We make educational construction kits; we mould our own plastics and pack the boxes ourselves. Schools and parents ask for a toy that shows what sunlight alone can drive, so we want a solar powered six-wheel rover kit that a ten-year-old can build.

1. Volume: 100,000 kits a year. Our moulds open in one straight line, without side slides, and our staff pack but do not assemble.
2. Building: by hand, with no screws, liquid glue or soldering.
3. Power: sunlight only, at 1.5 V and 0.15 W in full sun. No battery.
4. The solar panel tilts by hand through at least 40° and stays where it is put.
5. Speed: 20 to 45 mm/s on a level table in full sun.
6. Rough ground: all six wheels stay down with any one of them on a 10 mm block. The body passes over a block 10 mm high and 25 mm wide.
7. Built size, arms folded: within 115 mm long, 90 mm wide and 90 mm high. Mass: 80 g at most.
8. Display: under a clear cover, gearing that does more than turn on the spot, for our lesson sheet. Its main wheel takes 1 to 3 seconds a turn. A radar dish turns with it.
9. Two modes, set by hand: driving, and standing still with the display running. In the second the rover rolls freely when pushed. In the first it survives a 10 N push.
10. A nodding head and two arms with claws, which hold any pose against their own weight.
11. Dry use, indoors and out, in summer sun.

## Design

**What 0.15 W can do**

The panel measures 37 x 29.6 mm. Full sun puts about 1.1 W on it (1,000 W/m² x 0.0011 m²), so 0.15 W asks for 14%, which small silicon panels give.

At 1.5 V that is 100 mA. A 6 x 12 mm coreless motor for 1.2 V and 12,000 rpm gives 0.95 mN·m per ampere (1.2 V / 1,257 rad/s), or about 0.09 mN·m at a stall. I count on 0.07 running.

Speed then sets the gearing. Over their pads the wheels have a 13.4 mm radius, so 33 mm/s is 24 rpm and the reduction is about 500. If the gearbox passes on half the torque, the axle gets 6 mN·m (0.07 x 184 / 2). The treads then get 1.2 N (6 x 22/8 / 13.4), before losses in the wheel gears. The rover weighs 0.64 N, so grip gives out before the motor does.

**Six wheels on uneven ground**

A rigid frame lifts wheels as soon as one stands on a block. A linked rocker suspension needs a bar across the body, where the gearbox or the display must go. I use two bogies, each with two driven wheels 33 mm apart, and two free front wheels on separate swinging arms.

A wheel on a 10 mm block rocks its bogie by 17.6° (asin 10/33), and the stops allow 20°. A front arm droops 25°, which lowers its wheel by 12 mm. That keeps one front wheel down while the other lifts the nose.

The bogie rocks about the drive axle itself. If the driving gear stood only 5 mm off the pivot, 20° of rocking would shift the mesh by 1.7 mm, nearly the full depth of a module 0.8 tooth. On the shared axis the mesh never changes. An 8-tooth gear on each axle end drives two 10-tooth idlers, and these drive 22 teeth on the wheels' backs.

**A gearbox above the 10 mm block**

An 8-tooth motor pinion turns a 24-tooth crown gear, and four steps of 28 to 10 teeth follow: 3 x 2.8⁴ = 184 at the axle.

Three larger steps would save a gear, but need wheels of about 39 teeth, 10.2 mm in radius at module 0.5. With a running gap, the wall and the snap loop under the floor, the body would hang about 9.4 mm above the ground. The 28-tooth wheels have a 7.4 mm tip radius. The floor lies 10 mm under the axle and the loop leaves 11.2 mm.

The gears step to and fro between a 2 mm round shaft and the hexagonal axle, on which they run loose. One compound gear serves in four places. The fast gears are acetal, which runs well on steel without oil.

**Two modes without a second motor**

The display branches off the first compound gear, ahead of the clutch, so it turns in both modes. A slip clutch would protect the drive, but it couldn't hold the rover still while the display runs. Sliding a gear out of mesh means finding tooth against gap each time.

I use a disc with six pointed dogs that turn each other aside when they meet. The square flanks lap by 1.3 mm, and the slider's 3.2 mm of travel leaves 0.5 mm between the points. A leaf on the slider clicks over a ridge in the rear wall.

A 10 N push in gear puts 7 N on the last fine wheel (10 x 13.4 x 8/22 / 7). Its rim is therefore 3 mm wide, where the others have 1.2 mm.

**Gearing worth watching**

A pinion under one large wheel would be slow enough, but it only turns on the spot. A planetary set shows gears that travel: a 9-tooth sun, three 15-tooth planets and 39 fixed teeth in the deck. The carrier turns at 30 rpm. Its 52 outer teeth drive the dish through 8, at 194 rpm.

The cover is clear amber polycarbonate. Its rim leans 20° forward, while the gear axes stay upright.

**Body, shafts and moulds**

At this volume everything structural is moulded: 37 different pieces, ABS except for the dome and the gearbox's gears. The body splits into left and right halves pulled sideways. The seam steps over to the middle of the motor's turret, so that ribs in both halves grip the can.

Without slides, every barb needs a way in for the steel. Split pegs have small windows under their barbs, and head, arms and tray are parted where their undercuts vanish. Most pins press into six-sided holes whose flats crush, so the wall around them isn't stretched.

The axle and three shafts are cut steel wire. The carrier's shaft is a standard 2 x 16 mm pin. Tread pads and panel tapes are die-cut, self-adhesive foam.

**Leads**

The motor comes wired to the panel. Its two 0.7 mm leads pass through a 12 mm window in the tray, hang in a loop and enter the turret's cap. There the halves close to a 0.55 mm gap, to keep a pull from the motor; how hard a pull it withstands must be measured.

**Building it**

The right half takes the shafts, its front arm and bogie, then the axle with one side gear pressed on. Crown gear, motor, gears and clutch drop in from the left, followed by the display on its deck and the tray. The left half closes the box with pegs and two snap loops. The left suspension, the second side gear, wheels, dome, dish, head and arms follow.

To reopen the gearbox, the dish, the dome and the left side gear must be pulled off. I accept that for a box with nothing to renew.

**Check against the brief**

1. Volume: moulding suits it; cavity numbers are still to be tested. Straight-opening moulds: met for all 37 pieces. Packing without assembly: met, since the motor comes wired and the builder joins all the rest.
2. No screws, liquid glue or soldering: met. Whether a child can push every fit home is to be tested; the snap legs strain by an estimated 2%.
3. Sunlight only, 1.5 V and 0.15 W: met by the panel's rating.
4. Panel tilt: met, 47°. Its hold is to be tested.
5. Speed: 33 mm/s at the motor's rated 12,000 rpm; under load to be tested.
6. Wheels on a 10 mm block: met with the claw arms raised. An arm folded low can lie in the way of a rising wheel, so with folded arms it is not met everywhere. At full rock a wheel strikes a folded arm that hangs more than about 13° below level in front, or is swung more than about 186° up and over to the back. Before release the shoulders need a stop ahead of each of these angles, and the claws will then reach less low. The stop's shape has still to be worked out. A lug in the arm's hollow has room for a face of only 1.5 x 0.9 mm, 4.4 mm from the axis; 10 N at the elbow, 33 mm out, would press on it with 75 N, or 55 MPa, which is more than ABS bears. The model below doesn't have these stops yet. A forearm left hanging down can touch a wheel even with them, so on rough ground it has to be folded or raised. Body over the block: met, 11.2 mm high and 27 mm wide.
7. Size: met, 102 x 80 x 78 mm with the panel level and the head at its highest. Mass: met, 65 g by estimate.
8. Display: the carrier takes 2.0 s a turn at the same motor speed; under load to be tested. Travelling gears and turning dish: met.
9. Two modes and free rolling: drawn, but not yet shown. With the slider against its stop, end play of the gears (0.3 mm) and of the fork (0.1 mm) can leave only 0.1 mm between the dogs' points. Moulding tolerances and any drift of the slider off that stop, where no click holds it, have still to be added to that sum, and the dogs made shorter if the points can meet. The 10 N push in gear is to be tested. There is no slip clutch, and the last wheel should bear an estimated 28 N at the treads.
10. Poses: to be tested. They rest on 0.09 mm of interference, to be set at the mould trial.
11. Summer sun: to be tested, above all whether the press fits relax.

Upside down, the carrier lifts in its play and lets the dish's pinion rise by an estimated 1.3 mm. Its spigot stands 2.3 mm deep in the deck, so it stays in.

design.py (build123d, millimetres) builds the pieces and their assembly, and ends with product, the parts list, where each made piece names the folder of its shop programs. Its other words: bodies: what moves as one, the first standing still; joins: how the copies of a body hold; joints: a tree, each at 0 in the pose drawn; holds_by: the pair that keeps a setting, or hand, or load; stops: copies that meet at the end of a range; couples: gears, screws, belts and cables; followers: pushed along until they touch; rolls: how it runs on the floor; cables: drawn only; order: each copy with the way it comes from, and how far; show: about six seconds of the product at work; along: threaded on before the wire is fixed; pushed: stays until it is moved on; limbs: a latch, tab or flap that bends as part of its piece; yearly: how many are made in a year; spec: the ratings, loads, sizes and flows of such a product; drives: what moves each axis. Part 1 of 3:

FILE: design.py
"""Solar six-wheel rover kit. x points forward, y to the rover's left; the hex axle lies at x = 0."""

from functools import cache
from math import acos, atan2, cos, degrees, hypot, pi, radians, sin, sqrt, tan

from build123d import *


# Moulding and fits
WALL = 1.2
DRAFT, LEAST_DRAFT = 1, 0.6
SLOPE, LEAST_SLOPE = tan(radians(DRAFT)), tan(radians(LEAST_DRAFT))
PLAY = 0.2  # running fits: on the diameter, and at each thrust face
FLOAT, REST = 0.15, 0.05  # at each thrust face in the gearbox; under what stands by its weight
GRIP, MEDIUM_GRIP, LIGHT_GRIP = 0.08, 0.06, 0.04  # press fits, on the diameter
DRAG = 0.09  # posed joints: pegs, clips and ears are sprung by this much on the diameter; like the press fits, it is set at the mould's trial
GATE_POCKET = 0.4  # gates on faces that run or pass close are sunk so deep, at the radii that follow
BUSH_GATE, SUN_GATE, FINE_GATE, PLANET_GATE, INPUT_GATE, CARRIER_GATE = 1.7, 2.1, 2.6, 3.8, 7, 18.9
BARB, BARB_W, WINDOW, SLIT, ROOT_R = 0.3, 2.6, 1.2, 1.3, 0.3  # split pegs, and the mould's windows under their barbs

# Gears
COARSE, FINE, PRESSURE_ANGLE = 0.8, 0.5, 20
SIDE_TEETH, IDLER_TEETH, WHEEL_TEETH = 8, 10, 22
SUN_TEETH, PLANET_TEETH, CARRIER_TEETH, INPUT_TEETH, DISH_TEETH = 9, 15, 52, 22, 8
DECK_TEETH = SUN_TEETH + 2 * PLANET_TEETH
MOTOR_TEETH, CROWN_TEETH, LARGE_TEETH, SMALL_TEETH, INPUT_CROWN_TEETH = 8, 24, 28, 10, 28
FINE_FACE, FINE_PINION, COMPOUND_L = 1.2, 4, 7.5
SHIFT = 0.3  # profile shift, in modules: out on the fine pinions and the driven wheels, in on the fine wheels
FINE_CENTRES = FINE * (LARGE_TEETH + SMALL_TEETH) / 2
TIP_ROOM_R = FINE * LARGE_TEETH / 2 + 0.8  # what stands still keeps so far from a fine wheel's axis
MOTOR_PINION_FACE, MOTOR_PINION_L, MOTOR_PINION_BORE_L = 2.6, 3.5, 2.5
SHAFT_D, SHORT_L, MEDIUM_L, LONG_L = 2, 16, 23, 26
HEX_AF, HEX_L, HEX_SLIP, HEX_BITE_D, HEX_BITE_L = 1.8, 44, 0.06, 2, 2.8

# Wheels
WHEEL_W, DRUM_R, DRUM_TAPER, LIP_R, LIP_W, MOUTH_R, WHEEL_HUB_H = 13.6, 11.9, 2.5, 12.5, 1.2, 10.6, 4.8
PADS, PAD_T, PAD_L, PAD_W, NOTCH_W, NOTCH_L = 5, 1.5, 12.6, 12, 1.8, 2.8
STUB_D, STUB_TIP, STUB_BARB, STUB_BORE, STUB_SLIT, WHEEL_BORE = 5, 3.2, 0.5, 2.7, 10.5, 5.3
WHEEL_Z, PAD_R = DRUM_R + PAD_T, DRUM_R - 0.2
WHEEL_Y, FRONT_WHEEL_Y = 26.4, 25.2  # inboard faces

# Bogies
BOGIE_HALF, BOGIE_DROP, BOGIE_ROCK = 16.5, 9.2, 20
BOGIE_IN, BOGIE_OUT, BOGIE_EYE_R, BOGIE_HUB_R, BOGIE_TAB_W = 19, 23, 5.5, 4.7, 3
BOGIE_BAR = [(-17, -4.2), (-17, -9), (-11.9, -8.6), (-8.3, -3.6), (8.3, -3.6), (11.9, -8.6), (17, -9), (17, -4.2), (11.3, 3.8), (-11.3, 3.8)]
BOGIE_BOSS_D, BOGIE_CATCH_Y, BOGIE_TIP = 6.5, 21.4, 1.4
IDLER_X, IDLER_FACE, IDLER_STEM_D, IDLER_BEARING_L = 7.25, 2.5, 3, 2.4
COLLAR_R, COLLAR_L, COLLAR_PIN_D, COLLAR_PIN_L = 2.2, 2.3, 2, 2.2
IDLER_STEM_L = IDLER_BEARING_L + 2 * PLAY
SIDE_FACE, SIDE_CAP_R, SIDE_STEM_D, SIDE_STEM_L = 2.8, 5.1, 4.1, 8
IDLER_Y, SIDE_GEAR_Y = BOGIE_OUT + PLAY, BOGIE_OUT + 0.3
AXLE_Z = WHEEL_Z + BOGIE_DROP  # the heights that follow count from the axle

# Front arms
PIVOT_X, FRONT_X, ARM_SLANT, ARM_DROOP = 18.7, 49.6, 31, 25
ARM_IN, ARM_OUT, ARM_H, ARM_RING_R, ARM_CATCH_Y, ARM_TIP = 13.8, 18, 5.4, 6.5, 17.1, 0.8  # the peg ends about flush with the ring, since the bogie swings past it
WELL_Y, WELL_R = 12.4, 3.6  # the peg stands in a well, which gives its legs their length
HUB_IN, HUB_NOSE_R, HUB_R = 14.7, 4.6, 7.7

# Body
BODY_WALL = 1.3
BOX_HALF, BOX_FLOOR, BOX_ROOF, BOX_REAR, REAR_LEAN = 15, 10, 12.3, 13.6, 19
WAIST_HALF, NOSE_R, NOSE_HALF = 13.2, 10.6, 15.8
SHOULDER_X, SHOULDER_Z, BARREL_R, BARREL_HALF, SHOULDER_R, SOCKET_L = 7.5, 19.5, 8.8, 28, 7, 5.6
SOCKET_LAND, SHOULDER_TIP = 2.6, 1.6
RIM_X, RIM_Z, RIM_TILT, RIM_A, RIM_B = 24.4, 27.3, 20, 29.6, 25.4
BOWL = [(RIM_A + 0.1, 2), (29.0, -3.9), (25, -9.5), (20.5, -12.2), (16.7, -16.8), (14.6, -22), (13.6, -26)]  # half length, height above the rim
POST_U, POST_Y, POST_D, POST_H, LUG_R, LUG_H = 20.4, 22.2, 2.2, 2.9, 2.4, 4.7
POSTS, INNER_POST = [(POST_U, POST_Y), (POST_U, -POST_Y), (-POST_U, -POST_Y)], (-9.6, 20.5)  # the fourth stands inside, beside the dish
SEAM_PEGS, PEG_D, PEG_L = [(3.7, 11.6), (-12.9, 4), (33, 12)], 2.2, 3
MOTOR_LEAN, MOTOR_Y, MOTOR_FRONT, MOTOR_D, MOTOR_L, MOTOR_SHAFT_D, MOTOR_SHAFT_L = 30, -8.5, 10, 6, 12, 0.8, 4
TURRET_R, TURRET_CAP_R, TURRET_TOP, TONGUE_HALF, VENT_X, VENT_W = 5.8, 6.4, 26, 6.6, 2.9, 1.2
LOOP_W, LOOP_L, LOOP_T, LOOP_X = 5.8, 5.6, 1.3, 5.5
ARM_CATCH, BOGIE_CATCH, STUB_CATCH_Y = ARM_CATCH_Y + PLAY - WELL_Y, BOGIE_CATCH_Y - BOX_HALF, WHEEL_Y + WHEEL_HUB_H + PLAY

# Mode clutch
DOGS, DOG_HALF, DOG_POINT, DOG_OUT, DOG_LAP = 6, 12, 0.7, 4.5, 1.3  # the dogs' square flanks lap by DOG_LAP
CLUTCH_FACE, CLUTCH_CUP_R, CLUTCH_WHEEL_L, BUSH_AF, CLUTCH_R, CLUTCH_HUB_R, CLUTCH_L, CLUTCH_FLANGE = 3, 5.1, 1.9, 3.9, 6.6, 3.3, 6, 2.2
SLIDER_TRAVEL, SLIDER_NECK, SLIDER_HALF, SLIDER_INNER, FORK_T, FORK_PLAY = 3.2, 2.4, 3, 2.05, 1.8, 0.1
LEAF_ROOT, LEAF_T, NUB_Y, NUB_R, NUB_PRESS = 2.2, 1.05, 10.4, 0.6, 0.06
RIDGE_H, RIDGE_HALF, RIDGE_FLANK, RIDGE_CREST, RIDGE_END = 0.5, 1.4, 35, 0.3, 9
RIDGE_FOOT = NUB_Y + SLIDER_TRAVEL / 2 - NUB_R * tan(radians(RIDGE_FLANK / 2))
RIDGE_TOP = RIDGE_FOOT - RIDGE_H / tan(radians(RIDGE_FLANK))

# Gearbox: the right-hand face of each wheel
CROWN_Y = MOTOR_Y - FINE * MOTOR_TEETH / 2 - 0.1  # pitch plane
CROWN_BACK = 1.9
FIRST_Y, SECOND_Y, BRANCH_Y, TRANSFER_Y, TRANSFER_L = -9.3, -5.4, -7.5, -5.6, 8.5
CROWN_L = SECOND_Y - FLOAT - CROWN_Y
THIRD_Y = FIRST_Y + COMPOUND_L + FLOAT
CLUTCH_WHEEL_Y = SECOND_Y + COMPOUND_L + FLOAT
BUSH_Y = CLUTCH_Y = CLUTCH_WHEEL_Y + CLUTCH_WHEEL_L + FLOAT
BUSH_L = BOX_HALF - BODY_WALL - FLOAT - BUSH_Y

# Planetary display
SUN_X, DISH_BEARING = 22.6, 135
PLANET_R = COARSE * (SUN_TEETH + PLANET_TEETH) / 2
INPUT_R = COARSE * (SUN_TEETH + INPUT_TEETH) / 2 + 0.1
DISH_R = COARSE * (CARRIER_TEETH + DISH_TEETH) / 2 + 0.2
TRANSFER_Z, SUN_Z, DECK_Z, DECK_TOP, PLANET_Z, CARRIER_Z, COARSE_FACE = 11.2, 16.2, 19.3, 23.4, 20.8, 23.8, 3
INPUT_Z = TRANSFER_Z + FINE * (SMALL_TEETH / 2 + SHIFT) + 0.1  # pitch plane of its crown
INPUT_ROOM_R = COARSE * (INPUT_TEETH / 2 + 1) + 0.5  # the left half keeps so far from the input gear's axis
INPUT_FOOT, CUP_Z, CAP_PLAY = 15.9, SUN_Z - REST, 0.4
DECK_R, DECK_WELL_R, SUN_HOLE_R, SKIRT_R, SKIRT_Z = 21.2, 17.8, 4.7, 27, 17
DECK_PINS, DECK_PIN_D, DECK_PIN_Z, DECK_PIN_END, DECK_NOTCH_W = [(11, 1), (11, -1), (-7.4, -1)], 2.4, 20.6, 20, 5.4
EAR_W, EAR_T, DISH_KEY_GRIP_L = 6, 2.4, 1.1  # the ear is deeper than the dish's pinion can lift under the tilted carrier
INPUT_PEG_D, PLANET_PIN_D, PLANET_TIP_D, SPOKE_PEG_D, SPOKE_PEG_R = 3, 3, 2.2, 2, 13.4
SPOKED_R, SPOKED_Z, SPOKED_TOP, SHORT_SHAFT_Z = 13.8, 27.8, 32, 12.8
DISH_STEM_D, DISH_TIP_D, DISH_TIP_L, DISH_FLANGE_R, DISH_SEAT_Z, DISH_DISC_Z, DISH_W = 4.4, 2.5, 3, 4.2, 30, 39.3, 16.5

# Dome, neck and head
DOME_A, DOME_B, DOME_H, DOME_LIP, DOME_WALL, DOME_BOSS_R, DOME_BOSS_Z = 30, 25.6, 13.6, 0.9, 1.35, 6.2, 38
NECK_U, NECK_N, NECK_LEAN, SEAT_R, SEAT_T = 9.6, 12.7, 14, 5.2, 2.4
SLOT_X, PRONG_W, PRONG_T, PRONG_L, PRONG_TIP, NECK_BARB, HEAD_BARB = 2.8, 4, 1.05, 4.6, 1.2, 0.25, 0.3
NECK_PIVOT, NECK_HALF, HEAD_PIN_D, HEAD_PIN_L = (-0.5, 4.4), 5.5, 2, 0.9
HEAD_HALF, HEAD_BACK, HEAD_FACE, HEAD_VISOR, HEAD_LOW, HEAD_HIGH, HEAD_CHIN_R, FIN_PITCH = 9.7, 7.5, 5, 7.8, 3.6, 13.4, 2.4, 3.05
EYE_Y, EYE_Z, EYE_D, EYE_BORE, EYE_L = 4.5, 8.2, 6.7, 4.4, 2.8

# Claw arms
CLAW_ARM_Y, CLAW_ARM_RISE, TUBE_R, ELBOW_X, CLIP_W, CLIP_PIN_D, FLANGE_R, ELBOW_DROP = 30, 3.7, 2.5, 32.6, 5, 2.3, 2, 7.3
CLAW_X, CLAW_R, CATCH_HALF, LINK_MOUTH, FOREARM_MOUTH, CLIP_WINDOW, ARM_NECK_R = 22.6, 3.5, 1.3, 1.7, 1.85, 2.2, 1.9

# Panel and tray
HINGE_X, HINGE_Z, HINGE_D, HINGE_HALF, HINGE_BLOCK_R, KNUCKLE_R = -2.8, 33.8, 3.2, 3, 2, 2.8
TRAY_FRONT, TRAY_BACK, TRAY_HALF, TRAY_TOP, TRAY_FLOOR, TRAY_WINDOW = 2.9, 36.4, 19.9, 4.2, 3.3, 12
PANEL_X, PANEL_L, PANEL_W, PANEL_T, TAPE_L, TAPE_W, TAPE_T, TAPE_Y, TAPE_SEAT = 18.9, 29.6, 37, 2.3, 22, 6, 1, 14, 3.1
LEAD_D, LEAD_Y, LEAD_GRIP = 0.7, 2.5, 0.55

TRAY_ANGLE, HEAD_ANGLE, DISH_FACING, CARRIER_ANGLE = 20, 6, 35, 80
SHOULDER_ANGLES = {-1: 9, 1: 4}  # down; -1 is the right side, 1 the left
FOREARM_ANGLES = {-1: 9, 1: 0}
FRONT_WHEEL_ANGLES = {-1: 90, 1: 56}


def polar(r, angle, origin=(0, 0)):
    return origin[0] + r * cos(radians(angle)), origin[1] + r * sin(radians(angle))


def bearing(a, b):
    return degrees(atan2(b[1] - a[1], b[0] - a[0]))


def across(x, z, side, y=0, angle=0):
    """A plane square to y, facing that side, y out from the middle; its x stands at angle above the horizontal."""
    return Plane((x, side * y, z), (cos(radians(angle)), 0, sin(radians(angle))), (0, side, 0))


INPUT_X, INPUT_Y = polar(INPUT_R, DISH_BEARING, (SUN_X, 0))
DISH_X, DISH_Y = polar(DISH_R, DISH_BEARING, (SUN_X, 0))
AXLE, LONG_SHAFT, TRANSFER_SHAFT = (0, 0), (FINE_CENTRES, 0), (INPUT_X, TRANSFER_Z)
BRANCH_SHAFT = polar(FINE_CENTRES, bearing(LONG_SHAFT, TRANSFER_SHAFT) - degrees(acos(hypot(INPUT_X - FINE_CENTRES, TRANSFER_Z) / 2 / FINE_CENTRES)), LONG_SHAFT)
RIM = Plane(Pos(RIM_X, 0, RIM_Z) * Rot(0, RIM_TILT, 0))
TURRET = Plane(Pos(0, MOTOR_Y, 0) * Rot(0, -MOTOR_LEAN, 0))
REAR_WALL = Plane(Rot(0, -REAR_LEAN, 0) * Pos(-BOX_REAR, 0, 0))
DOME_LEVEL = Plane(RIM.location.inverse() * Pos(DISH_X, DISH_Y, DOME_BOSS_Z))  # top of the dish's boss, in the dome
DOME_BOSS = (DISH_X - RIM_X) / cos(radians(RIM_TILT)), DISH_Y
SEAT = Plane(Pos(NECK_U, 0, NECK_N) * Rot(0, NECK_LEAN, 0))
LOOPS = [TURRET.offset(TURRET_TOP), Plane(Pos(LOOP_X, 0, -BOX_FLOOR) * Rot(0, 180, 0))]
UP = (Align.CENTER, Align.CENTER, Align.MIN)


def outline(start, *steps):
    """A face on XY. A step is a point (straight), or a list of points: two for an arc, more for a spline."""
    edges, here = [], Vector(start)
    for step in steps:
        points = [here, *map(Vector, step if isinstance(step, list) else [step])]
        edges.append({2: Edge.make_line, 3: Edge.make_three_point_arc}[len(points)](*points) if len(points) < 4 else Edge.make_spline(points))
        here = points[-1]
    face = Face(Wire([*edges, Edge.make_line(here, start)]))
    return face if face.normal_at().Z > 0 else -face


def section(*steps):
    """Half the section (radius, height) of a round piece."""
    return Plane.XZ * outline(*steps)


def turned(plane, *steps):
    """That section revolved about the plane's normal."""
    return plane * Solid.revolve(section(*steps), 360, Axis.Z)


def rod(plane, r, start, end, draft=DRAFT):
    """A cylinder along the plane's normal that narrows from start to end."""
    return turned(plane, (0, start), (r, start), (r - abs(end - start) * tan(radians(draft)), end), (0, end))


def block(x0, x1, y0, y1, z0, z1, plane=Plane.XY):
    return plane * Solid.make_box(abs(x1 - x0), abs(y1 - y0), abs(z1 - z0), Plane((min(x0, x1), min(y0, y1), min(z0, z1))))


def wedge(x0, x1, z0, z1, ys, plane=Plane.XY, widest=0):
    """A block through those y, whose four sides fall away from the widest y by the least draft."""
    ring = lambda y: Plane.XZ.offset(-y) * outline(*inset([(x0, z0), (x1, z0), (x1, z1), (x0, z1)], abs(y - widest) * LEAST_SLOPE))
    return plane * Solid.make_loft([ring(y).outer_wire() for y in ys], ruled=True)


def inset(points, depth, closed=True):
    """The points of a line or polygon, moved depth to the left of its direction."""
    moved = []
    for k, p in enumerate(points):
        ways = [(Vector(points[b % len(points)]) - Vector(points[a])).normalized() for a, b in ((k - 1, k), (k, k + 1)) if closed or 0 <= a and b < len(points)]
        way = (ways[0] + ways[-1]).normalized()
        moved.append((p[0] - way.Y * depth / way.dot(ways[0]), p[1] + way.X * depth / way.dot(ways[0])))
    return moved


def involute(teeth, module, thinning=None, addendum=0.95, dedendum=1.2, shift=0):
    """A spur gear's outline, with a tooth on +x."""
    thinning = 0.1 * module if thinning is None else thinning
    pitch = module * teeth / 2
    base, root, tip = pitch * cos(radians(PRESSURE_ANGLE)), pitch + (shift - dedendum) * module, pitch + (shift + addendum) * module
    thick = module * (pi / 2 + 2 * shift * tan(radians(PRESSURE_ANGLE))) - thinning
    roll = lambda r: tan(a := acos(min(base / r, 1))) - a
    half = lambda r: degrees(thick / (2 * pitch) + roll(pitch) - roll(r))
    low = base if base > root + 0.1 else root
    mid, steps = (low + tip) / 2, []
    for k in range(teeth):
        at = lambda r, flank: polar(r, 360 * k / teeth + flank * half(r))
        steps += [at(root, -1), *[at(low, -1)] * (low > root), [at(mid, -1), at(tip, -1)], at(tip, 1), [at(mid, 1), at(low, 1)], *[at(root, 1)] * (low > root)]
    return outline(*steps)


def fine_pinion():
    return involute(SMALL_TEETH, FINE, addendum=1, dedendum=1.3, shift=SHIFT)


def fine_wheel():
    return involute(LARGE_TEETH, FINE, addendum=1.1, dedendum=1.25, shift=-SHIFT)


def drafted_teeth(teeth, module, length, start=0):
    """The two ends of a deep gear, whose teeth slim along their length for the mould."""
    less = abs(length) * LEAST_SLOPE
    return [Pos(0, 0, start) * involute(teeth, module, 0.06 * module), Pos(0, 0, start + length) * involute(teeth, module, 0.06 * module + 2 * less, 0.95 - less / module, 1.2 + less / module)]


def crown_tooth(teeth):
    """One tooth of a face gear, on +x; its pitch plane is z = 0 and it points up."""
    pitch = FINE * teeth / 2
    flank = lambda r, foot, tip: Plane.YZ.offset(r) * outline((-foot, -0.7), (foot, -0.7), (tip, 0.42), (-tip, 0.42))
    return Solid.make_loft([flank(pitch - 0.4, 0.48, 0.16).outer_wire(), flank(pitch + 0.7, 0.62, 0.12).outer_wire()], ruled=True)


def hexagon(across_flats):
    return outline(*[polar(across_flats / sqrt(3), 60 * k) for k in range(6)])


def crush_hole(plane, d, mouth, floor, grip=GRIP):
    """A six-sided hole for a round pin of that diameter: the flats crush, and the wall round them isn't stretched."""
    lead = 0.35 if floor > mouth else -0.35
    flats = plane * Solid.extrude(Pos(0, 0, mouth) * hexagon(d - grip), (0, 0, floor - mouth))
    return flats + turned(plane, (0, mouth), (d * 0.58 + 0.05, mouth), (d / 2 - 0.1, mouth + lead), (0, mouth + lead))


def dogs(inner, root, shoulder):
    """Dogs with radial flanks; past the shoulder each ends in a roof, so that two that meet turn each other aside."""
    tip, flank = shoulder + (DOG_POINT if shoulder > root else -DOG_POINT), tan(radians(DOG_HALF))
    end = lambda r: Plane.YZ.offset(r) * outline((-r * flank, root), (r * flank, root), (r * flank, shoulder), (0.05, tip), (-0.05, tip), (-r * flank, shoulder))
    dog = Solid.make_loft([end(r).outer_wire() for r in (inner, DOG_OUT)], ruled=True)
    return [Rot(0, 0, 360 * k / DOGS) * dog for k in range(DOGS)]


def collar_pin(plane, shoulder):
    """A stem's thin end, under the shoulder to which a collar is pressed."""
    r, end = COLLAR_PIN_D / 2, shoulder - COLLAR_PIN_L
    return turned(plane, (0, end), (r - 0.3, end), (r, end + 0.3), (r, shoulder), (0, shoulder))


def barb_windows(d, catch, depth=2):
    """The way by which the mould reaches the underside of a split peg's barbs, from depth under its foot."""
    r, foot, more, half = d / 2, d / 2 - catch * LEAST_SLOPE, (catch + depth) * LEAST_SLOPE, BARB_W / 2
    with BuildPart() as windows:
        revolve(section((foot - depth * LEAST_SLOPE, -depth), (r + WINDOW, -depth), (r + WINDOW - more, catch), (r, catch)), Axis.Z)
        extrude(Plane.YZ * outline((-half - more, -depth), (half + more, -depth), (half, catch), (-half, catch)), amount=d, both=True, mode=Mode.INTERSECT)
    return windows.part


def split_peg(d, catch, tip, bore, slit, barb=BARB):
    """A hollow peg from z = 0, slit so deep, with a barb on +x and on -x whose catching face lies at z = catch."""
    r, end, foot, mouth = d / 2, catch + tip, d / 2 + catch * LEAST_SLOPE, SLIT / 2 + slit * LEAST_SLOPE
    gap = outline((-mouth, end), (-SLIT / 2, end - slit), (SLIT / 2, end - slit), (mouth, end))
    gap = gap.fillet_2d(ROOT_R, gap.vertices().group_by(Axis.Y)[0])
    with BuildPart() as peg:
        revolve(section((0, catch), (r + barb, catch), (r + barb, catch + 0.2), (r - 0.15, end), (0, end)), Axis.Z)
        add(block(-d, d, -BARB_W / 2, BARB_W / 2, 0, end), mode=Mode.INTERSECT)
        revolve(section((0, 0), (foot + ROOT_R, 0), [polar(ROOT_R, 225, (foot + ROOT_R, ROOT_R)), (foot, ROOT_R)], (r, catch), (r - 0.08, end - 0.5), (r - 0.3, end), (0, end)), Axis.Z)
        add(barb_windows(d, catch), mode=Mode.SUBTRACT)
        add(rod(Plane.XY, bore / 2, end, 0, LEAST_DRAFT), mode=Mode.SUBTRACT)
        extrude(Plane.XZ * gap, amount=d, both=True, mode=Mode.SUBTRACT)
    return peg.part


# ---------------------------------------------------------------- body


def gearbox_outline():
    floor_x = -(BOX_REAR + BOX_FLOOR * -sin(radians(REAR_LEAN))) / cos(radians(REAR_LEAN))
    rear, roof = radians(180 + REAR_LEAN), radians(90 + MOTOR_LEAN)
    corner = ((BOX_REAR * sin(roof) - BOX_ROOF * sin(rear)) / sin(roof - rear), (BOX_ROOF * cos(rear) - BOX_REAR * cos(roof)) / sin(roof - rear))
    return [(floor_x, -BOX_FLOOR), (15, -BOX_FLOOR), (13.5, 4), polar(20.5, MOTOR_LEAN, polar(BOX_ROOF, 90 + MOTOR_LEAN, (-7.8, -4.5))), corner]


@cache
def body_form(side, depth):
    """One side of the body as a solid, depth under its skin: 0 is the outside, BODY_WALL the room."""
    with BuildPart() as form:
        # gearbox, with chamfered edges
        edge = 1.5 - 0.5 * depth
        rings = [(0, depth), (BOX_HALF - depth - edge, depth + (BOX_HALF - depth - edge) * SLOPE), (BOX_HALF - depth, depth + edge + 0.2)]
        faces = [Pos(0, side * y, 0) * (Plane.XZ * outline(*inset(gearbox_outline(), less))) for y, less in rings]
        loft([f.fillet_2d(max(2.2 - less, 0.4), f.vertices()) for f, (y, less) in zip(faces, rings)], ruled=True)
        if depth:
            add(rod(across(PIVOT_X, 0, side), NOSE_R - 1.1, BOX_HALF + 1, ARM_IN - PLAY - depth + 0.01), mode=Mode.SUBTRACT)
        # waist, and the drum that carries the front arm
        extrude(Plane.XZ * outline(*inset([(5, -5), (21, -5), (25, 7), (25.5, 22), (5, 22)], depth)), amount=WAIST_HALF - depth, dir=(0, side, 0), taper=DRAFT)
        r, half = NOSE_R - depth, ARM_IN - PLAY - depth if depth else NOSE_HALF
        add(turned(across(PIVOT_X, 0, side, angle=150), (0, 0), (r, 0), (r - 0.3, half - 0.7), [(r - 0.5, half - 0.2), (r - 1, half)], (0, half)))
        # shoulder barrel
        r, end = BARREL_R - depth, BARREL_HALF - depth
        add(turned(across(SHOULDER_X, SHOULDER_Z, side), (0, 0), (r, 0), (r - 0.25, 16), [(r - 0.7, 22), (SHOULDER_R + 0.1 - depth * 0.9, end)], (0, end)))
        # bowl, narrowing down into the drum
        p = inset(BOWL, -depth, closed=False)
        foot = p[-1][1] + depth
        bowl = Solid.revolve(section((0, p[0][1]), p[0], [p[1], p[2]], [*p[3:-1], (p[-1][0], foot)], (0, foot)), 180 * side, Axis.Z)
        add(RIM * bowl.transform_geometry(Matrix([[1, 0, 0, 0], [0, RIM_B / RIM_A, 0, 0], [0, 0, 1, 0]])))
        if side > 0:
            # housings of the input gear and of the dish's pinion; the first leans for the mould, and is centred on the gear's top
            add(rod(Plane(Pos(INPUT_X, INPUT_Y + DECK_Z * SLOPE, 0) * Rot(DRAFT, 0, 0)), INPUT_ROOM_R + BODY_WALL - depth, TRANSFER_Z + 0.2 + depth, 22, 0) & block(-50, 50, INPUT_Y, 50, 0, 50))
            r = 5.9 - depth
            extrude(Pos(DISH_X, DISH_Y, 21) * outline((-r - 0.3, -DISH_Y), (r + 0.3, -DISH_Y), (r, 0), [(0, r), (-r, 0)]), amount=18)
        if depth:
            # room for the carrier's teeth, where bowl and barrel meet
            add(rod(Plane((SUN_X, 0, 0)), 23.2 - depth, CARRIER_Z - 2.6 + depth, CARRIER_Z + 4.6 - depth, 0) & block(-5, 6, 0, side * 30, 0, 40))
        else:
            for u, y in POSTS:
                if y * side > 0:
                    # pad under a post
                    plan = outline((u - 2.9, y - side * 8), (u + 2.9, y - side * 8), (u + 2.8, y), [(u, y + side * 2.8), (u - 2.8, y)])
                    pad = Solid.extrude(Pos(0, 0, 1) * plan, (0, 0, -6)).split(Plane(Pos(0, y, -3.8) * Rot(side * DRAFT, 0, 0)))
                    add(RIM * pad.chamfer(1.6, None, pad.faces().sort_by(Axis.Z)[0].edges()))
            add(rod(across(HINGE_X, HINGE_Z, side, angle=20), KNUCKLE_R, HINGE_HALF + PLAY, 11.5, LEAST_DRAFT))
    return form.part


def turret_form(depth):
    r, cap, top = TURRET_R - depth, TURRET_CAP_R - depth, TURRET_TOP - depth
    return turned(TURRET, (0, BOX_ROOF - 1), (r, BOX_ROOF - 1), (r, top - 4), (cap, top - 3.5), (cap, top - 1.5), (cap - 1, top - 0.15), (0, top))


def turret_room():
    """Two ribs grip the motor's can. Behind it the halves close on the leads, so that a pull doesn't reach the motor."""
    r, can, back = TURRET_R - WALL, (MOTOR_D - GRIP) / 2, MOTOR_FRONT + MOTOR_L
    steps = [(0, BOX_ROOF - 2), (r, BOX_ROOF - 2)]
    for at in (BOX_ROOF + 0.8, back - 3.2):
        steps += [(r, at), (can, at + 0.05), (can, at + 1.05), (r, at + 1.1)]
    with BuildPart() as room:
        add(turned(TURRET, *steps, (r, back + 0.1), (0, back + 0.25)))
        add(turned(TURRET, (0, back + 1.35), (r, back + 1.5), (r, TURRET_TOP - WALL - 0.13), (0, TURRET_TOP - WALL)))
        add(block(-2.6, 2.6, -LEAD_GRIP / 2, LEAD_GRIP / 2, back, back + 2, TURRET))
    return room.part


def tongue_room(start, play=0):
    """Where the seam steps over to the middle of the turret."""
    seam, half = -MOTOR_Y, TONGUE_HALF - play
    plan = outline((seam * LEAST_SLOPE - half, 0), (half - seam * LEAST_SLOPE, 0), (half, seam), (-half, seam))
    return TURRET * Solid.extrude(Pos(0, 0, start) * plan, (0, 0, TURRET_TOP + 3 - start))


def turret_slots():
    """Two vents, which run down from the cap through the roof's edge."""
    return [wedge(x - VENT_W / 2, x + VENT_W / 2, BOX_ROOF - 1.7, TURRET_TOP - 4.2, (-8, -2), TURRET, -8) for x in (-VENT_X, VENT_X)]


def ridge_window():
    """The way by which the mould reaches the steep flank of the detent's ridge."""
    return wedge(BODY_WALL + 0.1, BODY_WALL + 1.3, -RIDGE_HALF - 0.1, RIDGE_HALF + 0.1, (-BOX_HALF - 0.5, -RIDGE_FOOT - 0.6), REAR_WALL, -BOX_HALF - 0.5)


def over_rim(side, reach=40):
    """The room over the bowl's rim, which falls away from the posts by the least draft."""
    edge = [(side * y, -abs(y - POST_Y) * LEAST_SLOPE) for y in sorted({0, POST_Y, reach})]
    return RIM * Solid.extrude(Plane.YZ.offset(-RIM_A - 2) * outline(*edge, (side * reach, 12), (0, 12)), (2 * RIM_A + 4, 0, 0))


def arm_recess(side):
    """The seat of a front arm's ring, and the sector that limits its swing."""
    r, h = ARM_RING_R + 0.3, ARM_H / 2 + 0.01
    lean, top, low = degrees(atan2(h, sqrt(r * r - h * h))), -ARM_SLANT, -ARM_SLANT - ARM_DROOP
    a, b = polar(r, top + lean), polar(r, low - lean)
    return Pos(PIVOT_X, side * (ARM_IN - PLAY), 0) * (Plane.XZ * outline(a, [polar(r, 140), b], polar(9, low, b), polar(9, top, a)))


def shaft_seats(side):
    """Each round shaft: its place, half its length, where the gear on it ends on that side, and its boss's radius."""
    return [(LONG_SHAFT, LONG_L / 2, THIRD_Y + COMPOUND_L if side > 0 else -FIRST_Y, 2.1),
            (BRANCH_SHAFT, MEDIUM_L / 2, BRANCH_Y + COMPOUND_L if side > 0 else -BRANCH_Y, 2 if side > 0 else 1.95),
            (TRANSFER_SHAFT, MEDIUM_L / 2, TRANSFER_Y + TRANSFER_L if side > 0 else -TRANSFER_Y, 2.2 if side > 0 else 1.95)]


@cache
def body_half(side):
    """What both halves have; side is 1 for the left one."""
    with BuildPart() as inner:
        # the room, less the bosses that stand in it
        add(body_form(side, BODY_WALL))
        for (x, z), half, gear, boss in shaft_seats(side):
            add(rod(across(x, z, side), boss, gear + FLOAT, BOX_HALF + 4.5 * (side > 0), -DRAFT), mode=Mode.SUBTRACT)
        if side > 0:
            # a flat clears the input gear's teeth, and a web props the ear that carries the dish's pinion
            add(block(-3, 3, -INPUT_Y, 8.3, 0, 2, Plane(Pos(INPUT_X, INPUT_Y, TRANSFER_Z + 1.8) * Rot(LEAST_DRAFT, 0, 0))))
            add(wedge(DISH_X - 2.5, DISH_X - 1.05, SHOULDER_Z - BARREL_R, DECK_TOP - WALL - EAR_T + REST, (DISH_Y - 2.6, BARREL_HALF), widest=BARREL_HALF), mode=Mode.SUBTRACT)
            # ledge under the inner post
            u, y = INNER_POST
            add(wedge(u - 2.4, u + 2.4, -1.6, 1, (y - 2, RIM_B), RIM, RIM_B), mode=Mode.SUBTRACT)
        else:
            # two bosses are hollowed where a wheel's teeth pass; a third takes the crown gear's thrust
            for shaft, wheel, y in ((BRANCH_SHAFT, LONG_SHAFT, FIRST_Y), (TRANSFER_SHAFT, BRANCH_SHAFT, BRANCH_Y)):
                add(rod(across(*wheel, side), TIP_ROOM_R, 0.6 - y, 5, -DRAFT) & rod(across(*shaft, side), 2.5, 0, BOX_HALF, 0))
            add(rod(across(0, 0, side), 2.2, FLOAT + CROWN_BACK - CROWN_Y, BOX_HALF, -DRAFT), mode=Mode.SUBTRACT)
        # the slider runs between two rails
        for z0, z1 in ((SLIDER_HALF + 0.08, SLIDER_HALF + 1.3), (-SLIDER_HALF - 4, -SLIDER_HALF - 0.08)):
            add(wedge(0.5, SLIDER_INNER + WALL, z0, z1, (-side, side * (BOX_HALF - 1)), REAR_WALL, side * (BOX_HALF - 1)), mode=Mode.SUBTRACT)
        add(rod(across(PIVOT_X, 0, side), WELL_R + WALL, WELL_Y - WALL, BOX_HALF, -DRAFT), mode=Mode.SUBTRACT)
        add(rod(across(HINGE_X, HINGE_Z, side, angle=160), KNUCKLE_R + 0.05, HINGE_HALF + PLAY, 18, -LEAST_DRAFT), mode=Mode.SUBTRACT)
        for x, z in SEAM_PEGS:
            add(rod(across(x, z, side), 2.15, -1, BARREL_HALF - 1, -DRAFT), mode=Mode.SUBTRACT)
        for x, pin_side in DECK_PINS:
            if pin_side == side:
                add(rod(across(SUN_X + x, DECK_PIN_Z, side), DECK_PIN_D / 2 + 1, DECK_PIN_END - 2.6, BARREL_HALF, -LEAST_DRAFT), mode=Mode.SUBTRACT)
        add(rod(across(SHOULDER_X, SHOULDER_Z, side), STUB_D / 2 + WALL, BARREL_HALF - SOCKET_L, BARREL_HALF, -LEAST_DRAFT), mode=Mode.SUBTRACT)
    with BuildPart() as half:
        add(body_form(side, 0))
        add(inner.part, mode=Mode.SUBTRACT)
        add(over_rim(side), mode=Mode.SUBTRACT)
        # posts for the dome
        for u, y in [*POSTS, INNER_POST]:
            if y * side > 0:
                add(turned(RIM.shift_origin(RIM.from_local_coords((u, y, 0))), (0, -0.2), (POST_D / 2, -0.2), (POST_D / 2, POST_H - 0.3), (POST_D / 2 - 0.3, POST_H), (0, POST_H)))
        # knuckle of the tray's hinge
        hinge = across(HINGE_X, HINGE_Z, side, angle=20)
        add(block(HINGE_X - 4, HINGE_X + 3, 0, side * (HINGE_HALF + PLAY), HINGE_Z - KNUCKLE_R, HINGE_Z + 6), mode=Mode.SUBTRACT)
        add(turned(hinge, (0, 0), ((HINGE_D - DRAG) / 2, 0), ((HINGE_D - DRAG) / 2, 6.2), (HINGE_D / 2 + 0.05, 6.4), (HINGE_D / 2 + 0.16, 16), (0, 16)), mode=Mode.SUBTRACT)
        # shoulder socket: only its inner land grips, where the peg's legs are springy
        socket, start = (STUB_D - DRAG) / 2, BARREL_HALF - SOCKET_L
        add(turned(across(SHOULDER_X, SHOULDER_Z, side), (0, start), (socket, start), (socket + SOCKET_LAND * LEAST_SLOPE, start + SOCKET_LAND), (socket + 0.17, start + SOCKET_LAND + 0.5),
                   (socket + 0.2, BARREL_HALF - 0.4), (STUB_D / 2 + 0.4, BARREL_HALF), (0, BARREL_HALF)), mode=Mode.SUBTRACT)
        # seat and peg of the front arm
        extrude(arm_recess(side), amount=3, dir=(0, side, 0), mode=Mode.SUBTRACT)
        seat = across(PIVOT_X, 0, side, WELL_Y)
        add(rod(seat, WELL_R, 0, 2, 0), mode=Mode.SUBTRACT)
        add(seat * barb_windows(STUB_D, ARM_CATCH), mode=Mode.SUBTRACT)
        add(seat * split_peg(STUB_D, ARM_CATCH, ARM_TIP, 3, ARM_CATCH + ARM_TIP))
        # boss and stops of the bogie; the side gear's stem runs in the boss, and the axle passes the wall freely
        seat = across(0, 0, side, BOX_HALF)
        add(seat * barb_windows(BOGIE_BOSS_D, BOGIE_CATCH), mode=Mode.SUBTRACT)
        add(seat * split_peg(BOGIE_BOSS_D, BOGIE_CATCH, BOGIE_TIP, SIDE_STEM_D + PLAY, BOGIE_CATCH + BOGIE_TIP))
        add(rod(seat, SHAFT_D / 2 + PLAY, -3, 1, 0), mode=Mode.SUBTRACT)
        for way in (-1, 1):
            add(block(way * (BOGIE_TAB_W / 2 + 0.01), way * 4, side * (BOX_HALF - 0.2), side * (BOX_HALF + 2), -6.3, -5.1, Plane(Rot(0, -way * BOGIE_ROCK, 0))))
        # the shafts are pressed into the right half and slip into the left
        for (x, z), length, gear, boss in shaft_seats(side):
            if side < 0:
                tight, flats = length - 2.4, SHAFT_D - MEDIUM_GRIP
                sections = ((gear, flats + 2 * (tight - gear) * SLOPE), (tight, flats), (length, flats))
                loft([across(x, z, side, y) * hexagon(af) for y, af in sections], ruled=True, mode=Mode.SUBTRACT)
                add(rod(across(x, z, side), 1.4, gear, gear + 0.6, 40), mode=Mode.SUBTRACT)
            else:
                r, end = SHAFT_D / 2 + 0.02, length + 0.1
                mouth = r + (end - gear - 0.5) * LEAST_SLOPE * 1.1
                add(turned(across(x, z, side), (0, gear), (mouth + 0.3, gear), (mouth, gear + PLAY + 0.2), (r, end - 0.5), (r, end), (0, end)), mode=Mode.SUBTRACT)
        for x, pin_side in DECK_PINS:
            if pin_side == side:
                add(rod(across(SUN_X + x, DECK_PIN_Z, side), DECK_PIN_D / 2 + 0.07, DECK_PIN_END - 3, DECK_PIN_END + 0.1, LEAST_DRAFT), mode=Mode.SUBTRACT)
        # slot of the mode slider
        add(block(-1, 2, 0, side * (SLIDER_NECK + SLIDER_TRAVEL) / 2, -1.6, 1.6, REAR_WALL), mode=Mode.SUBTRACT)
    return half.part


def lead_slot():
    return block(-4.4, 4.4, -0.6, 0.6, TURRET_TOP - 2, TURRET_TOP + 0.01, TURRET)


def loop_eye():
    return wedge(LOOP_T - LOOP_W / 2, LOOP_W / 2 - LOOP_T, -1, 2, (LOOP_T - LOOP_L, 4), widest=4)


def make_right_body():
    with BuildPart() as half:
        add(body_half(-1))
        add(tongue_room(BOX_ROOF - 2), mode=Mode.SUBTRACT)
        add(turret_form(0) & block(-10, 10, -10, 0, 0, 30, TURRET))
        # a flat strip between the vents
        add(wedge(-VENT_X, VENT_X, BOX_ROOF - 1.5, TURRET_TOP - 3.6, (-TURRET_R - 0.05, -3), TURRET, -3))
        add(turret_room(), mode=Mode.SUBTRACT)
        add(lead_slot(), mode=Mode.SUBTRACT)
        add(turret_slots(), mode=Mode.SUBTRACT)
        # sockets for the left half's pegs
        for x, z in SEAM_PEGS:
            add(crush_hole(across(x, z, -1), PEG_D, 0, PEG_L), mode=Mode.SUBTRACT)
            add(rod(across(x, z, -1), PEG_D / 2 - 0.1, PEG_L, 10), mode=Mode.SUBTRACT)
        # barbs for its two loops
        for plane in LOOPS:
            catch = -LOOP_L + LOOP_T + 0.05
            extrude(plane * (Plane.YZ * outline((catch, -0.3), (-1.2, -0.3), (-1.2, 0), (catch + 0.6, 0.6), (catch, 0.6))), amount=LOOP_W / 2 - LOOP_T - PLAY, both=True)
        # ridge for the slider's detent, steep toward the driving position, and a ledge under the motor's face
        add(ridge_window(), mode=Mode.SUBTRACT)
        wall = BODY_WALL + RIDGE_FOOT * SLOPE
        ridge = outline((wall - 0.3, -RIDGE_FOOT), (wall, -RIDGE_FOOT), (wall + RIDGE_H, -RIDGE_TOP), (wall + RIDGE_H, RIDGE_CREST - RIDGE_TOP), (BODY_WALL + RIDGE_END * SLOPE, -RIDGE_END), (wall - 0.3, -RIDGE_END))
        extrude(REAR_WALL * ridge, amount=RIDGE_HALF, both=True)
        add(wedge(-2.4, 2.4, MOTOR_FRONT - 1.2, MOTOR_FRONT, (-5.6, -1.4), TURRET, -5.6))
        # tabs that lap over the seam, above and below the slider
        for z0, z1 in ((3.6, 6), (-6, -3.6)):
            tab = block(-1.15, -0.05, -2.6, 1.4, z0, z1)
            add(REAR_WALL * tab.fillet(0.7, tab.faces().sort_by(Axis.X)[0].edges()))
            add(block(-0.4, 0.3, -2.6, 0, z0, z1, REAR_WALL))
    return half.part


def make_left_body():
    with BuildPart() as half:
        add(body_half(1))
        # the roof runs on over the seam and carries half of the turret
        rise, y = -MOTOR_Y * SLOPE, -MOTOR_Y
        tongue = outline((0, BOX_ROOF + rise), (0, BOX_ROOF - BODY_WALL + rise), (y, BOX_ROOF - BODY_WALL), (y, BOX_ROOF))
        add(extrude(TURRET * (Plane.YZ * tongue), amount=TONGUE_HALF, both=True, mode=Mode.PRIVATE) & tongue_room(BOX_ROOF - 2, 0.05))
        add(turret_form(0) & block(-10, 10, 0, 10, 0, 30, TURRET))
        add(turret_room(), mode=Mode.SUBTRACT)
        add(lead_slot(), mode=Mode.SUBTRACT)
        for x, z in SEAM_PEGS:
            add(turned(across(x, z, -1), (0, 0), (PEG_D / 2, 0), (PEG_D / 2, PEG_L - 0.5), (PEG_D / 2 - 0.3, PEG_L), (0, PEG_L)))
        # snap loops on the turret's cap and under the floor
        for plane in LOOPS:
            with BuildPart(mode=Mode.PRIVATE) as loop:
                add(wedge(-LOOP_W / 2, LOOP_W / 2, 0.05, 0.05 + LOOP_T, (-LOOP_L, 0, 3.6)))
                add(wedge(0.05 - LOOP_W / 2, LOOP_W / 2 - 0.05, -0.4, 0.3, (0.7, 3.6)))
                add(loop_eye(), mode=Mode.SUBTRACT)
            add(plane * loop.part)
    return half.part


# ---------------------------------------------------------------- running gear


def cup_wheel():
    """From its inboard face at z = 0."""
    lip, bore = WHEEL_W - LIP_W, WHEEL_BORE / 2
    back = DRUM_R - (lip - 0.4) * tan(radians(DRUM_TAPER))
    with BuildPart() as wheel:
        revolve(section((bore + 0.3, 0), (3.7, 0), (3.75, WHEEL_HUB_H - WALL), (4.75, WHEEL_HUB_H - WALL), (4.82, 0), (back - 0.4, 0), (back, 0.4), (DRUM_R, lip), (LIP_R, lip), (LIP_R, WHEEL_W - 0.5),
                        [(LIP_R - 0.15, WHEEL_W - 0.15), (LIP_R - 0.5, WHEEL_W)], (MOUTH_R + 0.2, WHEEL_W), (MOUTH_R, WHEEL_W - 0.3), (back - WALL, 3), [(back - 1.75, 1.75), (back - 3, WALL)],
                        (5.95, WALL), (5.8, WHEEL_HUB_H - 0.4), (5.4, WHEEL_HUB_H), (bore, WHEEL_HUB_H), (bore, 1.7), (bore + 0.03, 0.3)), Axis.Z)
        # three pairs of ribs inside
        rib = Solid.make_loft([Pos(0, 0, z) * outline((r, -w), (MOUTH_R + 0.2, -w), (MOUTH_R + 0.2, w), (r, w)).outer_wire() for z, r, w in ((WALL - 0.2, 7.3, 0.58), (WHEEL_W - 1, 9.3, 0.45))], ruled=True)
        with PolarLocations(0, 3):
            with Locations((0, -1.4), (0, 1.4)):
                add(rib)
        # a rib between the pads, and a lug for each pad's notch
        fence = Solid.make_loft([Pos(0, 0, z) * outline((back - 0.5, -w), (r, -w), (r, w), (back - 0.5, w)).outer_wire() for z, r, w in ((0.7, back + 0.55, 0.45), (lip, LIP_R - 0.05, 0.58))], ruled=True)
        with PolarLocations(0, PADS, 180 / PADS):
            add(fence)
        with PolarLocations(0, PADS):
            add(block(back, LIP_R - 0.05, -0.5, 0.5, lip - NOTCH_L + 0.4, lip))
    return wheel.part


def make_front_wheel():
    with BuildPart() as wheel:
        add(cup_wheel())
    return wheel.part


def make_driven_wheel():
    depth, bore = WHEEL_Y - SIDE_GEAR_Y, WHEEL_BORE / 2
    with BuildPart() as wheel:
        add(cup_wheel())
        extrude(involute(WHEEL_TEETH, COARSE, addendum=1, shift=SHIFT), amount=-SIDE_FACE)
        add(rod(Plane.XY, 6.4, -SIDE_FACE, 0), mode=Mode.SUBTRACT)
        # the sleeve runs on to the bogie's face
        revolve(section((bore + 0.3, -depth), (3.66, -depth), (3.7, 0), (3.65, 0.4), (bore + 0.03, 0.4), (bore + 0.06, 0.3 - depth)), Axis.Z)
    return wheel.part


def make_tread_pad():
    """As it lies on the wheel, about +x."""
    half = degrees(PAD_L / 2 / (PAD_R + PAD_T / 2))
    with BuildPart() as pad:
        revolve(Rot(0, 0, -half) * section((PAD_R, 0), (PAD_R + PAD_T, 0), (PAD_R + PAD_T, PAD_W), (PAD_R, PAD_W)), Axis.Z, 2 * half)
        add(block(PAD_R - 1, PAD_R + 3, -NOTCH_W / 2, NOTCH_W / 2, PAD_W - NOTCH_L, PAD_W), mode=Mode.SUBTRACT)
    return pad.part


BOGIE_AXLES = [(-BOGIE_HALF, -BOGIE_DROP), (BOGIE_HALF, -BOGIE_DROP)]

def make_bogie():
    """x along the rover, y up, z out from the rover's middle."""
    depth, bore = BOGIE_OUT - BOGIE_IN, (BOGIE_BOSS_D + PLAY) / 2
    with BuildPart() as bogie:
        extrude(Pos(0, 0, BOGIE_IN) * outline(*BOGIE_BAR), amount=depth, taper=DRAFT)
        for x, y in BOGIE_AXLES:
            add(rod(Plane((x, y, 0)), BOGIE_EYE_R, BOGIE_IN, BOGIE_OUT))
        extrude(Pos(0, 0, BOGIE_IN) * outline(*inset(BOGIE_BAR, WALL)), amount=depth - WALL, taper=DRAFT, mode=Mode.SUBTRACT)
        for x, y in BOGIE_AXLES:
            add(rod(Plane((x, y, 0)), BOGIE_EYE_R - WALL, BOGIE_IN, BOGIE_OUT - WALL), mode=Mode.SUBTRACT)
        # the floor is thicker where the idlers run
        add(block(-IDLER_X - 2.5, IDLER_X + 2.5, -3, 3, BOGIE_OUT - IDLER_BEARING_L, BOGIE_OUT))
        # hub, with the tab that meets the body's stops
        revolve(section((0, BOX_HALF + PLAY), (BOGIE_HUB_R - 0.1, BOX_HALF + PLAY), (BOGIE_HUB_R + 0.05, BOGIE_OUT - WALL), (BOGIE_HUB_R, BOGIE_OUT), (0, BOGIE_OUT)), Axis.Z)
        add(block(-BOGIE_TAB_W / 2, BOGIE_TAB_W / 2, -6.2, -4, BOX_HALF + 1.1, BOGIE_IN))
        revolve(section((0, BOX_HALF), (bore + 0.5, BOX_HALF), (bore + 0.06, BOX_HALF + 0.6), (bore, BOGIE_CATCH_Y - PLAY), (bore + 0.45, BOGIE_CATCH_Y - PLAY), (bore + 0.45, BOGIE_OUT), (0, BOGIE_OUT)), Axis.Z, mode=Mode.SUBTRACT)
        with Locations((-IDLER_X, 0, BOGIE_OUT), (IDLER_X, 0, BOGIE_OUT)):
            Hole((IDLER_STEM_D + PLAY) / 2, depth)
        with Locations([(x, y, BOGIE_OUT) for x, y in BOGIE_AXLES]):
            add(barb_windows(STUB_D, STUB_CATCH_Y - BOGIE_OUT), mode=Mode.SUBTRACT)
            add(split_peg(STUB_D, STUB_CATCH_Y - BOGIE_OUT, STUB_TIP, STUB_BORE, STUB_SLIT, STUB_BARB))
            Hole(1.1, depth)
    return bogie.part


def make_idler():
    with BuildPart() as idler:
        extrude(involute(IDLER_TEETH, COARSE, 0.03, 1.05), amount=IDLER_FACE)
        add(rod(Plane.XY, IDLER_STEM_D / 2, 0, -IDLER_STEM_L, 0))
        add(collar_pin(Plane.XY, -IDLER_STEM_L))
        with Locations((0, 0, IDLER_FACE)):
            Hole(1.4, IDLER_FACE - WALL)
    return idler.part


def make_collar():
    with BuildPart() as collar:
        Cylinder(COLLAR_R, COLLAR_L, align=UP)
        add(crush_hole(Plane.XY, COLLAR_PIN_D, COLLAR_L, 0, MEDIUM_GRIP), mode=Mode.SUBTRACT)
    return collar.part


def make_side_gear():
    face, seat, end = SIDE_FACE + PLAY, HEX_L / 2 - SIDE_GEAR_Y, SIDE_CAP_R + 0.2
    with BuildPart() as gear:
        extrude(involute(SIDE_TEETH, COARSE, 0.05, 1.05), amount=face)
        revolve(section((0, face), (SIDE_CAP_R, face), (SIDE_CAP_R, face + 0.9), [(3.5, face + 2.1), (1.5, face + 2.7)], (0, face + 2.7)), Axis.Z)
        # two pairs of grip ribs on the cap
        for y in (-1, 1):
            extrude(Plane.XZ.offset(y) * outline((-end, face), (end, face), (end, face + 1.6), (3, face + 2.1), (-3, face + 2.1), (-end, face + 1.6)), amount=0.45, both=True)
        add(rod(Plane.XY, SIDE_STEM_D / 2, 0, -SIDE_STEM_L, LEAST_DRAFT))
        # the axle's flats slip in and carry the torque; at the bottom its six corners bite, and hold the gear on
        bite = seat - HEX_BITE_L
        with BuildPart(mode=Mode.SUBTRACT):
            loft([Pos(0, 0, z) * hexagon(HEX_AF + play) for z, play in ((-SIDE_STEM_L, HEX_SLIP + 0.1), (bite, HEX_SLIP), (seat, HEX_SLIP))], ruled=True)
            revolve(section((0, -SIDE_STEM_L), (1.3, -SIDE_STEM_L), (1.3, bite - 0.8), (HEX_BITE_D / 2, bite), (HEX_BITE_D / 2, seat), (0, seat)), Axis.Z, mode=Mode.INTERSECT)
        revolve(section((0, seat), (0.6, seat), (1.2, face + 2), (1.4, face + 2.7), (0, face + 2.7)), Axis.Z, mode=Mode.SUBTRACT)
    return gear.part


FRONT_HUB = (FRONT_X - PIVOT_X, -BOGIE_DROP)
HUB_OUT, HUB_FLOOR = FRONT_WHEEL_Y - PLAY, ARM_OUT
FRONT_PEG, FRONT_CATCH = Plane((*FRONT_HUB, HUB_FLOOR), (0, 1, 0), (0, 0, 1)), FRONT_WHEEL_Y + WHEEL_HUB_H + PLAY - HUB_FLOOR


def arm_beam(half):
    """The cranked beam's outline, half as high each side of its middle line."""
    line = [polar(3.5, -ARM_SLANT), (BOGIE_DROP / tan(radians(ARM_SLANT)), -BOGIE_DROP), (FRONT_HUB[0] - 4.2, -BOGIE_DROP)]
    return outline(*inset(line, half, closed=False), *inset(line, -half, closed=False)[::-1])


def hub_form(depth):
    floor = HUB_IN + (HUB_FLOOR - HUB_IN) * depth / WALL
    return turned(Plane((*FRONT_HUB, 0)), (0, floor), (HUB_NOSE_R + 0.1 * depth, floor), [(HUB_R - 1 - depth * 0.85, HUB_IN + 5.2 + depth), (HUB_R - depth, HUB_OUT)], (0, HUB_OUT))


def hub_slot():
    # the hub is open over the beam, so that the mould can leave
    return block(FRONT_HUB[0] - HUB_R - 1, FRONT_HUB[0] - 4.2, -BOGIE_DROP - ARM_H / 2, -BOGIE_DROP + ARM_H / 2, ARM_OUT, HUB_OUT)


@cache
def make_right_front_arm():
    """x along the rover, y up, z out from the rover's middle."""
    bore, hub, floor = (STUB_D + PLAY) / 2, Plane((*FRONT_HUB, 0)), HUB_FLOOR
    with BuildPart() as arm:
        loft([Pos(0, 0, z) * arm_beam(ARM_H / 2 - (ARM_OUT - z) * LEAST_SLOPE) for z in (ARM_IN, ARM_OUT)], ruled=True)
        for z, way in ((ARM_IN, 1), (ARM_OUT, -1)):
            with BuildSketch(Plane.XY.offset(z)):
                add(arm_beam(ARM_H / 2 - 1))
                Circle(ARM_RING_R + 0.1, mode=Mode.SUBTRACT)
                with Locations(FRONT_HUB):
                    Circle(HUB_R - 0.3, mode=Mode.SUBTRACT)
            extrude(amount=way * 1.2, mode=Mode.SUBTRACT)
        revolve(section((0, ARM_IN), (ARM_RING_R - 0.06, ARM_IN), (ARM_RING_R, ARM_OUT - 0.6), [(ARM_RING_R - 0.18, ARM_OUT - 0.18), (ARM_RING_R - 0.6, ARM_OUT)], (0, ARM_OUT)), Axis.Z)
        revolve(section((0, ARM_IN), (bore + 0.4, ARM_IN), (bore + 0.04, ARM_IN + 0.4), (bore, ARM_CATCH_Y), (4, ARM_CATCH_Y), (4.2, ARM_OUT), (0, ARM_OUT)), Axis.Z, mode=Mode.SUBTRACT)
        # domed hub, with a groove round its nose; the beam tapers into it
        extrude(Pos(*FRONT_HUB) * (Plane.XZ * outline((-8, ARM_IN), (-HUB_NOSE_R, HUB_IN), (0, HUB_IN), (0, ARM_IN))), amount=ARM_H, both=True, mode=Mode.SUBTRACT)
        add(hub_form(0))
        add(hub_form(WALL), mode=Mode.SUBTRACT)
        add(hub_slot(), mode=Mode.SUBTRACT)
        add(rod(hub, STUB_D / 2 + WINDOW, HUB_IN, floor - WALL, 0), mode=Mode.SUBTRACT)
        add(turned(hub, (0, floor), (2.2, floor), (2.15, HUB_IN), [(1.6, HUB_IN - 1.3), (0.5, HUB_IN - 2)], (0, HUB_IN - 2)))
        add(FRONT_PEG * barb_windows(STUB_D, FRONT_CATCH, WALL), mode=Mode.SUBTRACT)
        add(FRONT_PEG * split_peg(STUB_D, FRONT_CATCH, STUB_TIP, STUB_BORE, STUB_SLIT, STUB_BARB))
    return arm.part


def make_left_front_arm():
    with BuildPart() as arm:
        add(make_right_front_arm())
        mirror(about=Plane.XY, mode=Mode.REPLACE)
    return arm.part


# ---------------------------------------------------------------- gearbox


def make_motor_can():
    with BuildPart() as can:
        Cylinder(MOTOR_D / 2, MOTOR_L, align=UP)
        fillet(can.edges().group_by(Axis.Z)[0], 0.4)
        add(rod(Plane.XY, 1.1, 0, -0.5, 0))
        add(rod(Plane.XY, MOTOR_SHAFT_D / 2 + 0.03, -1, MOTOR_L - 2, 0), mode=Mode.SUBTRACT)
    return can.part


def make_motor_shaft():
    with BuildPart() as shaft:
        add(rod(Plane.XY, MOTOR_SHAFT_D / 2, -MOTOR_SHAFT_L, MOTOR_L - 2.1, 0))
    return shaft.part


def make_motor_pinion():
    face, top = MOTOR_PINION_FACE, MOTOR_PINION_L
    with BuildPart() as pinion:
        extrude(involute(MOTOR_TEETH, FINE), amount=face)
        revolve(section((0, face), (2.45, face), (2.45, top), (0, top)), Axis.Z)
        add(crush_hole(Plane.XY, MOTOR_SHAFT_D, top, top - MOTOR_PINION_BORE_L, LIGHT_GRIP), mode=Mode.SUBTRACT)
    return pinion.part


def make_crown_gear():
    """It runs loose on the hex axle's tumbled corners; its pitch plane is z = 0."""
    with BuildPart() as gear:
        revolve(section((0, -CROWN_BACK), (6.9, -CROWN_BACK), (6.9, -0.7), (0, -0.7)), Axis.Z)
        with PolarLocations(0, CROWN_TEETH):
            add(crown_tooth(CROWN_TEETH))
        extrude(Pos(0, 0, -0.7) * fine_pinion(), amount=CROWN_L - 0.8)
        add(rod(Plane.XY, 1.9, 0, CROWN_L, 0))
        Hole((SHAFT_D + PLAY) / 2)
    return gear.part


def make_compound_gear():
    with BuildPart() as gear:
        extrude(fine_wheel(), amount=FINE_FACE)
        extrude(fine_pinion(), amount=FINE_FACE + FINE_PINION)
        Cylinder(1.88, COMPOUND_L, align=UP)
        Hole((SHAFT_D + PLAY) / 2)
        with Locations((FINE_GATE, 0)):
            Hole(0.6, GATE_POCKET)
    return gear.part


def make_transfer_gear():
    with BuildPart() as gear:
        extrude(fine_wheel(), amount=FINE_FACE)
        extrude(fine_pinion(), amount=TRANSFER_L)
        Cylinder(1.3, WALL, align=UP, mode=Mode.SUBTRACT)
        Hole((SHAFT_D + PLAY) / 2)
        with Locations((FINE_GATE, 0)):
            Hole(0.6, GATE_POCKET)
    return gear.part


def make_clutch_wheel():
    """The most loaded fine wheel: its rim is wide, and cupped over the second gear's hub."""
    with BuildPart() as wheel:
        extrude(Pos(0, 0, WALL - CLUTCH_FACE) * fine_wheel(), amount=CLUTCH_FACE)
        add(rod(Plane.XY, CLUTCH_CUP_R, -CLUTCH_FACE, 0), mode=Mode.SUBTRACT)
        Cylinder(2.1, CLUTCH_WHEEL_L, align=UP)
        add(dogs(CLUTCH_HUB_R + PLAY, WALL, CLUTCH_Y - CLUTCH_WHEEL_Y + DOG_LAP))
        Hole((SHAFT_D + PLAY) / 2)
    return wheel.part


def make_bush():
    """It slips on the axle as a spacer between the gears and the left wall, and gives the clutch disc a large hexagon to slide on."""
    middle, bore, slim = BUSH_L / 2, HEX_AF + HEX_SLIP, BUSH_L * LEAST_SLOPE
    with BuildPart() as bush:
        loft([Pos(0, 0, z) * hexagon(af) for z, af in ((0, BUSH_AF - slim), (middle, BUSH_AF), (BUSH_L, BUSH_AF - slim))], ruled=True)
        loft([Pos(0, 0, z) * hexagon(af) for z, af in ((0, bore + slim), (middle, bore), (BUSH_L, bore + slim))], ruled=True, mode=Mode.SUBTRACT)
        add(block(0, BUSH_AF, -0.55, 0.55, 0, GATE_POCKET), mode=Mode.SUBTRACT)
    return bush.part


def make_clutch_disc():
    """Its hub is long enough to slide, though the fork pushes at one side."""
    middle, bore, slim = CLUTCH_L / 2, BUSH_AF + PLAY, CLUTCH_L * LEAST_SLOPE
    with BuildPart() as disc:
        Cylinder(CLUTCH_HUB_R, CLUTCH_L, align=UP)
        add(rod(Plane.XY, CLUTCH_R, CLUTCH_FLANGE, CLUTCH_FLANGE + WALL, 0))
        add(dogs(CLUTCH_HUB_R - 0.7, CLUTCH_FLANGE, 0))
        loft([Pos(0, 0, z) * hexagon(af) for z, af in ((0, bore + slim), (middle, bore), (CLUTCH_L, bore + slim))], ruled=True, mode=Mode.SUBTRACT)
    return disc.part
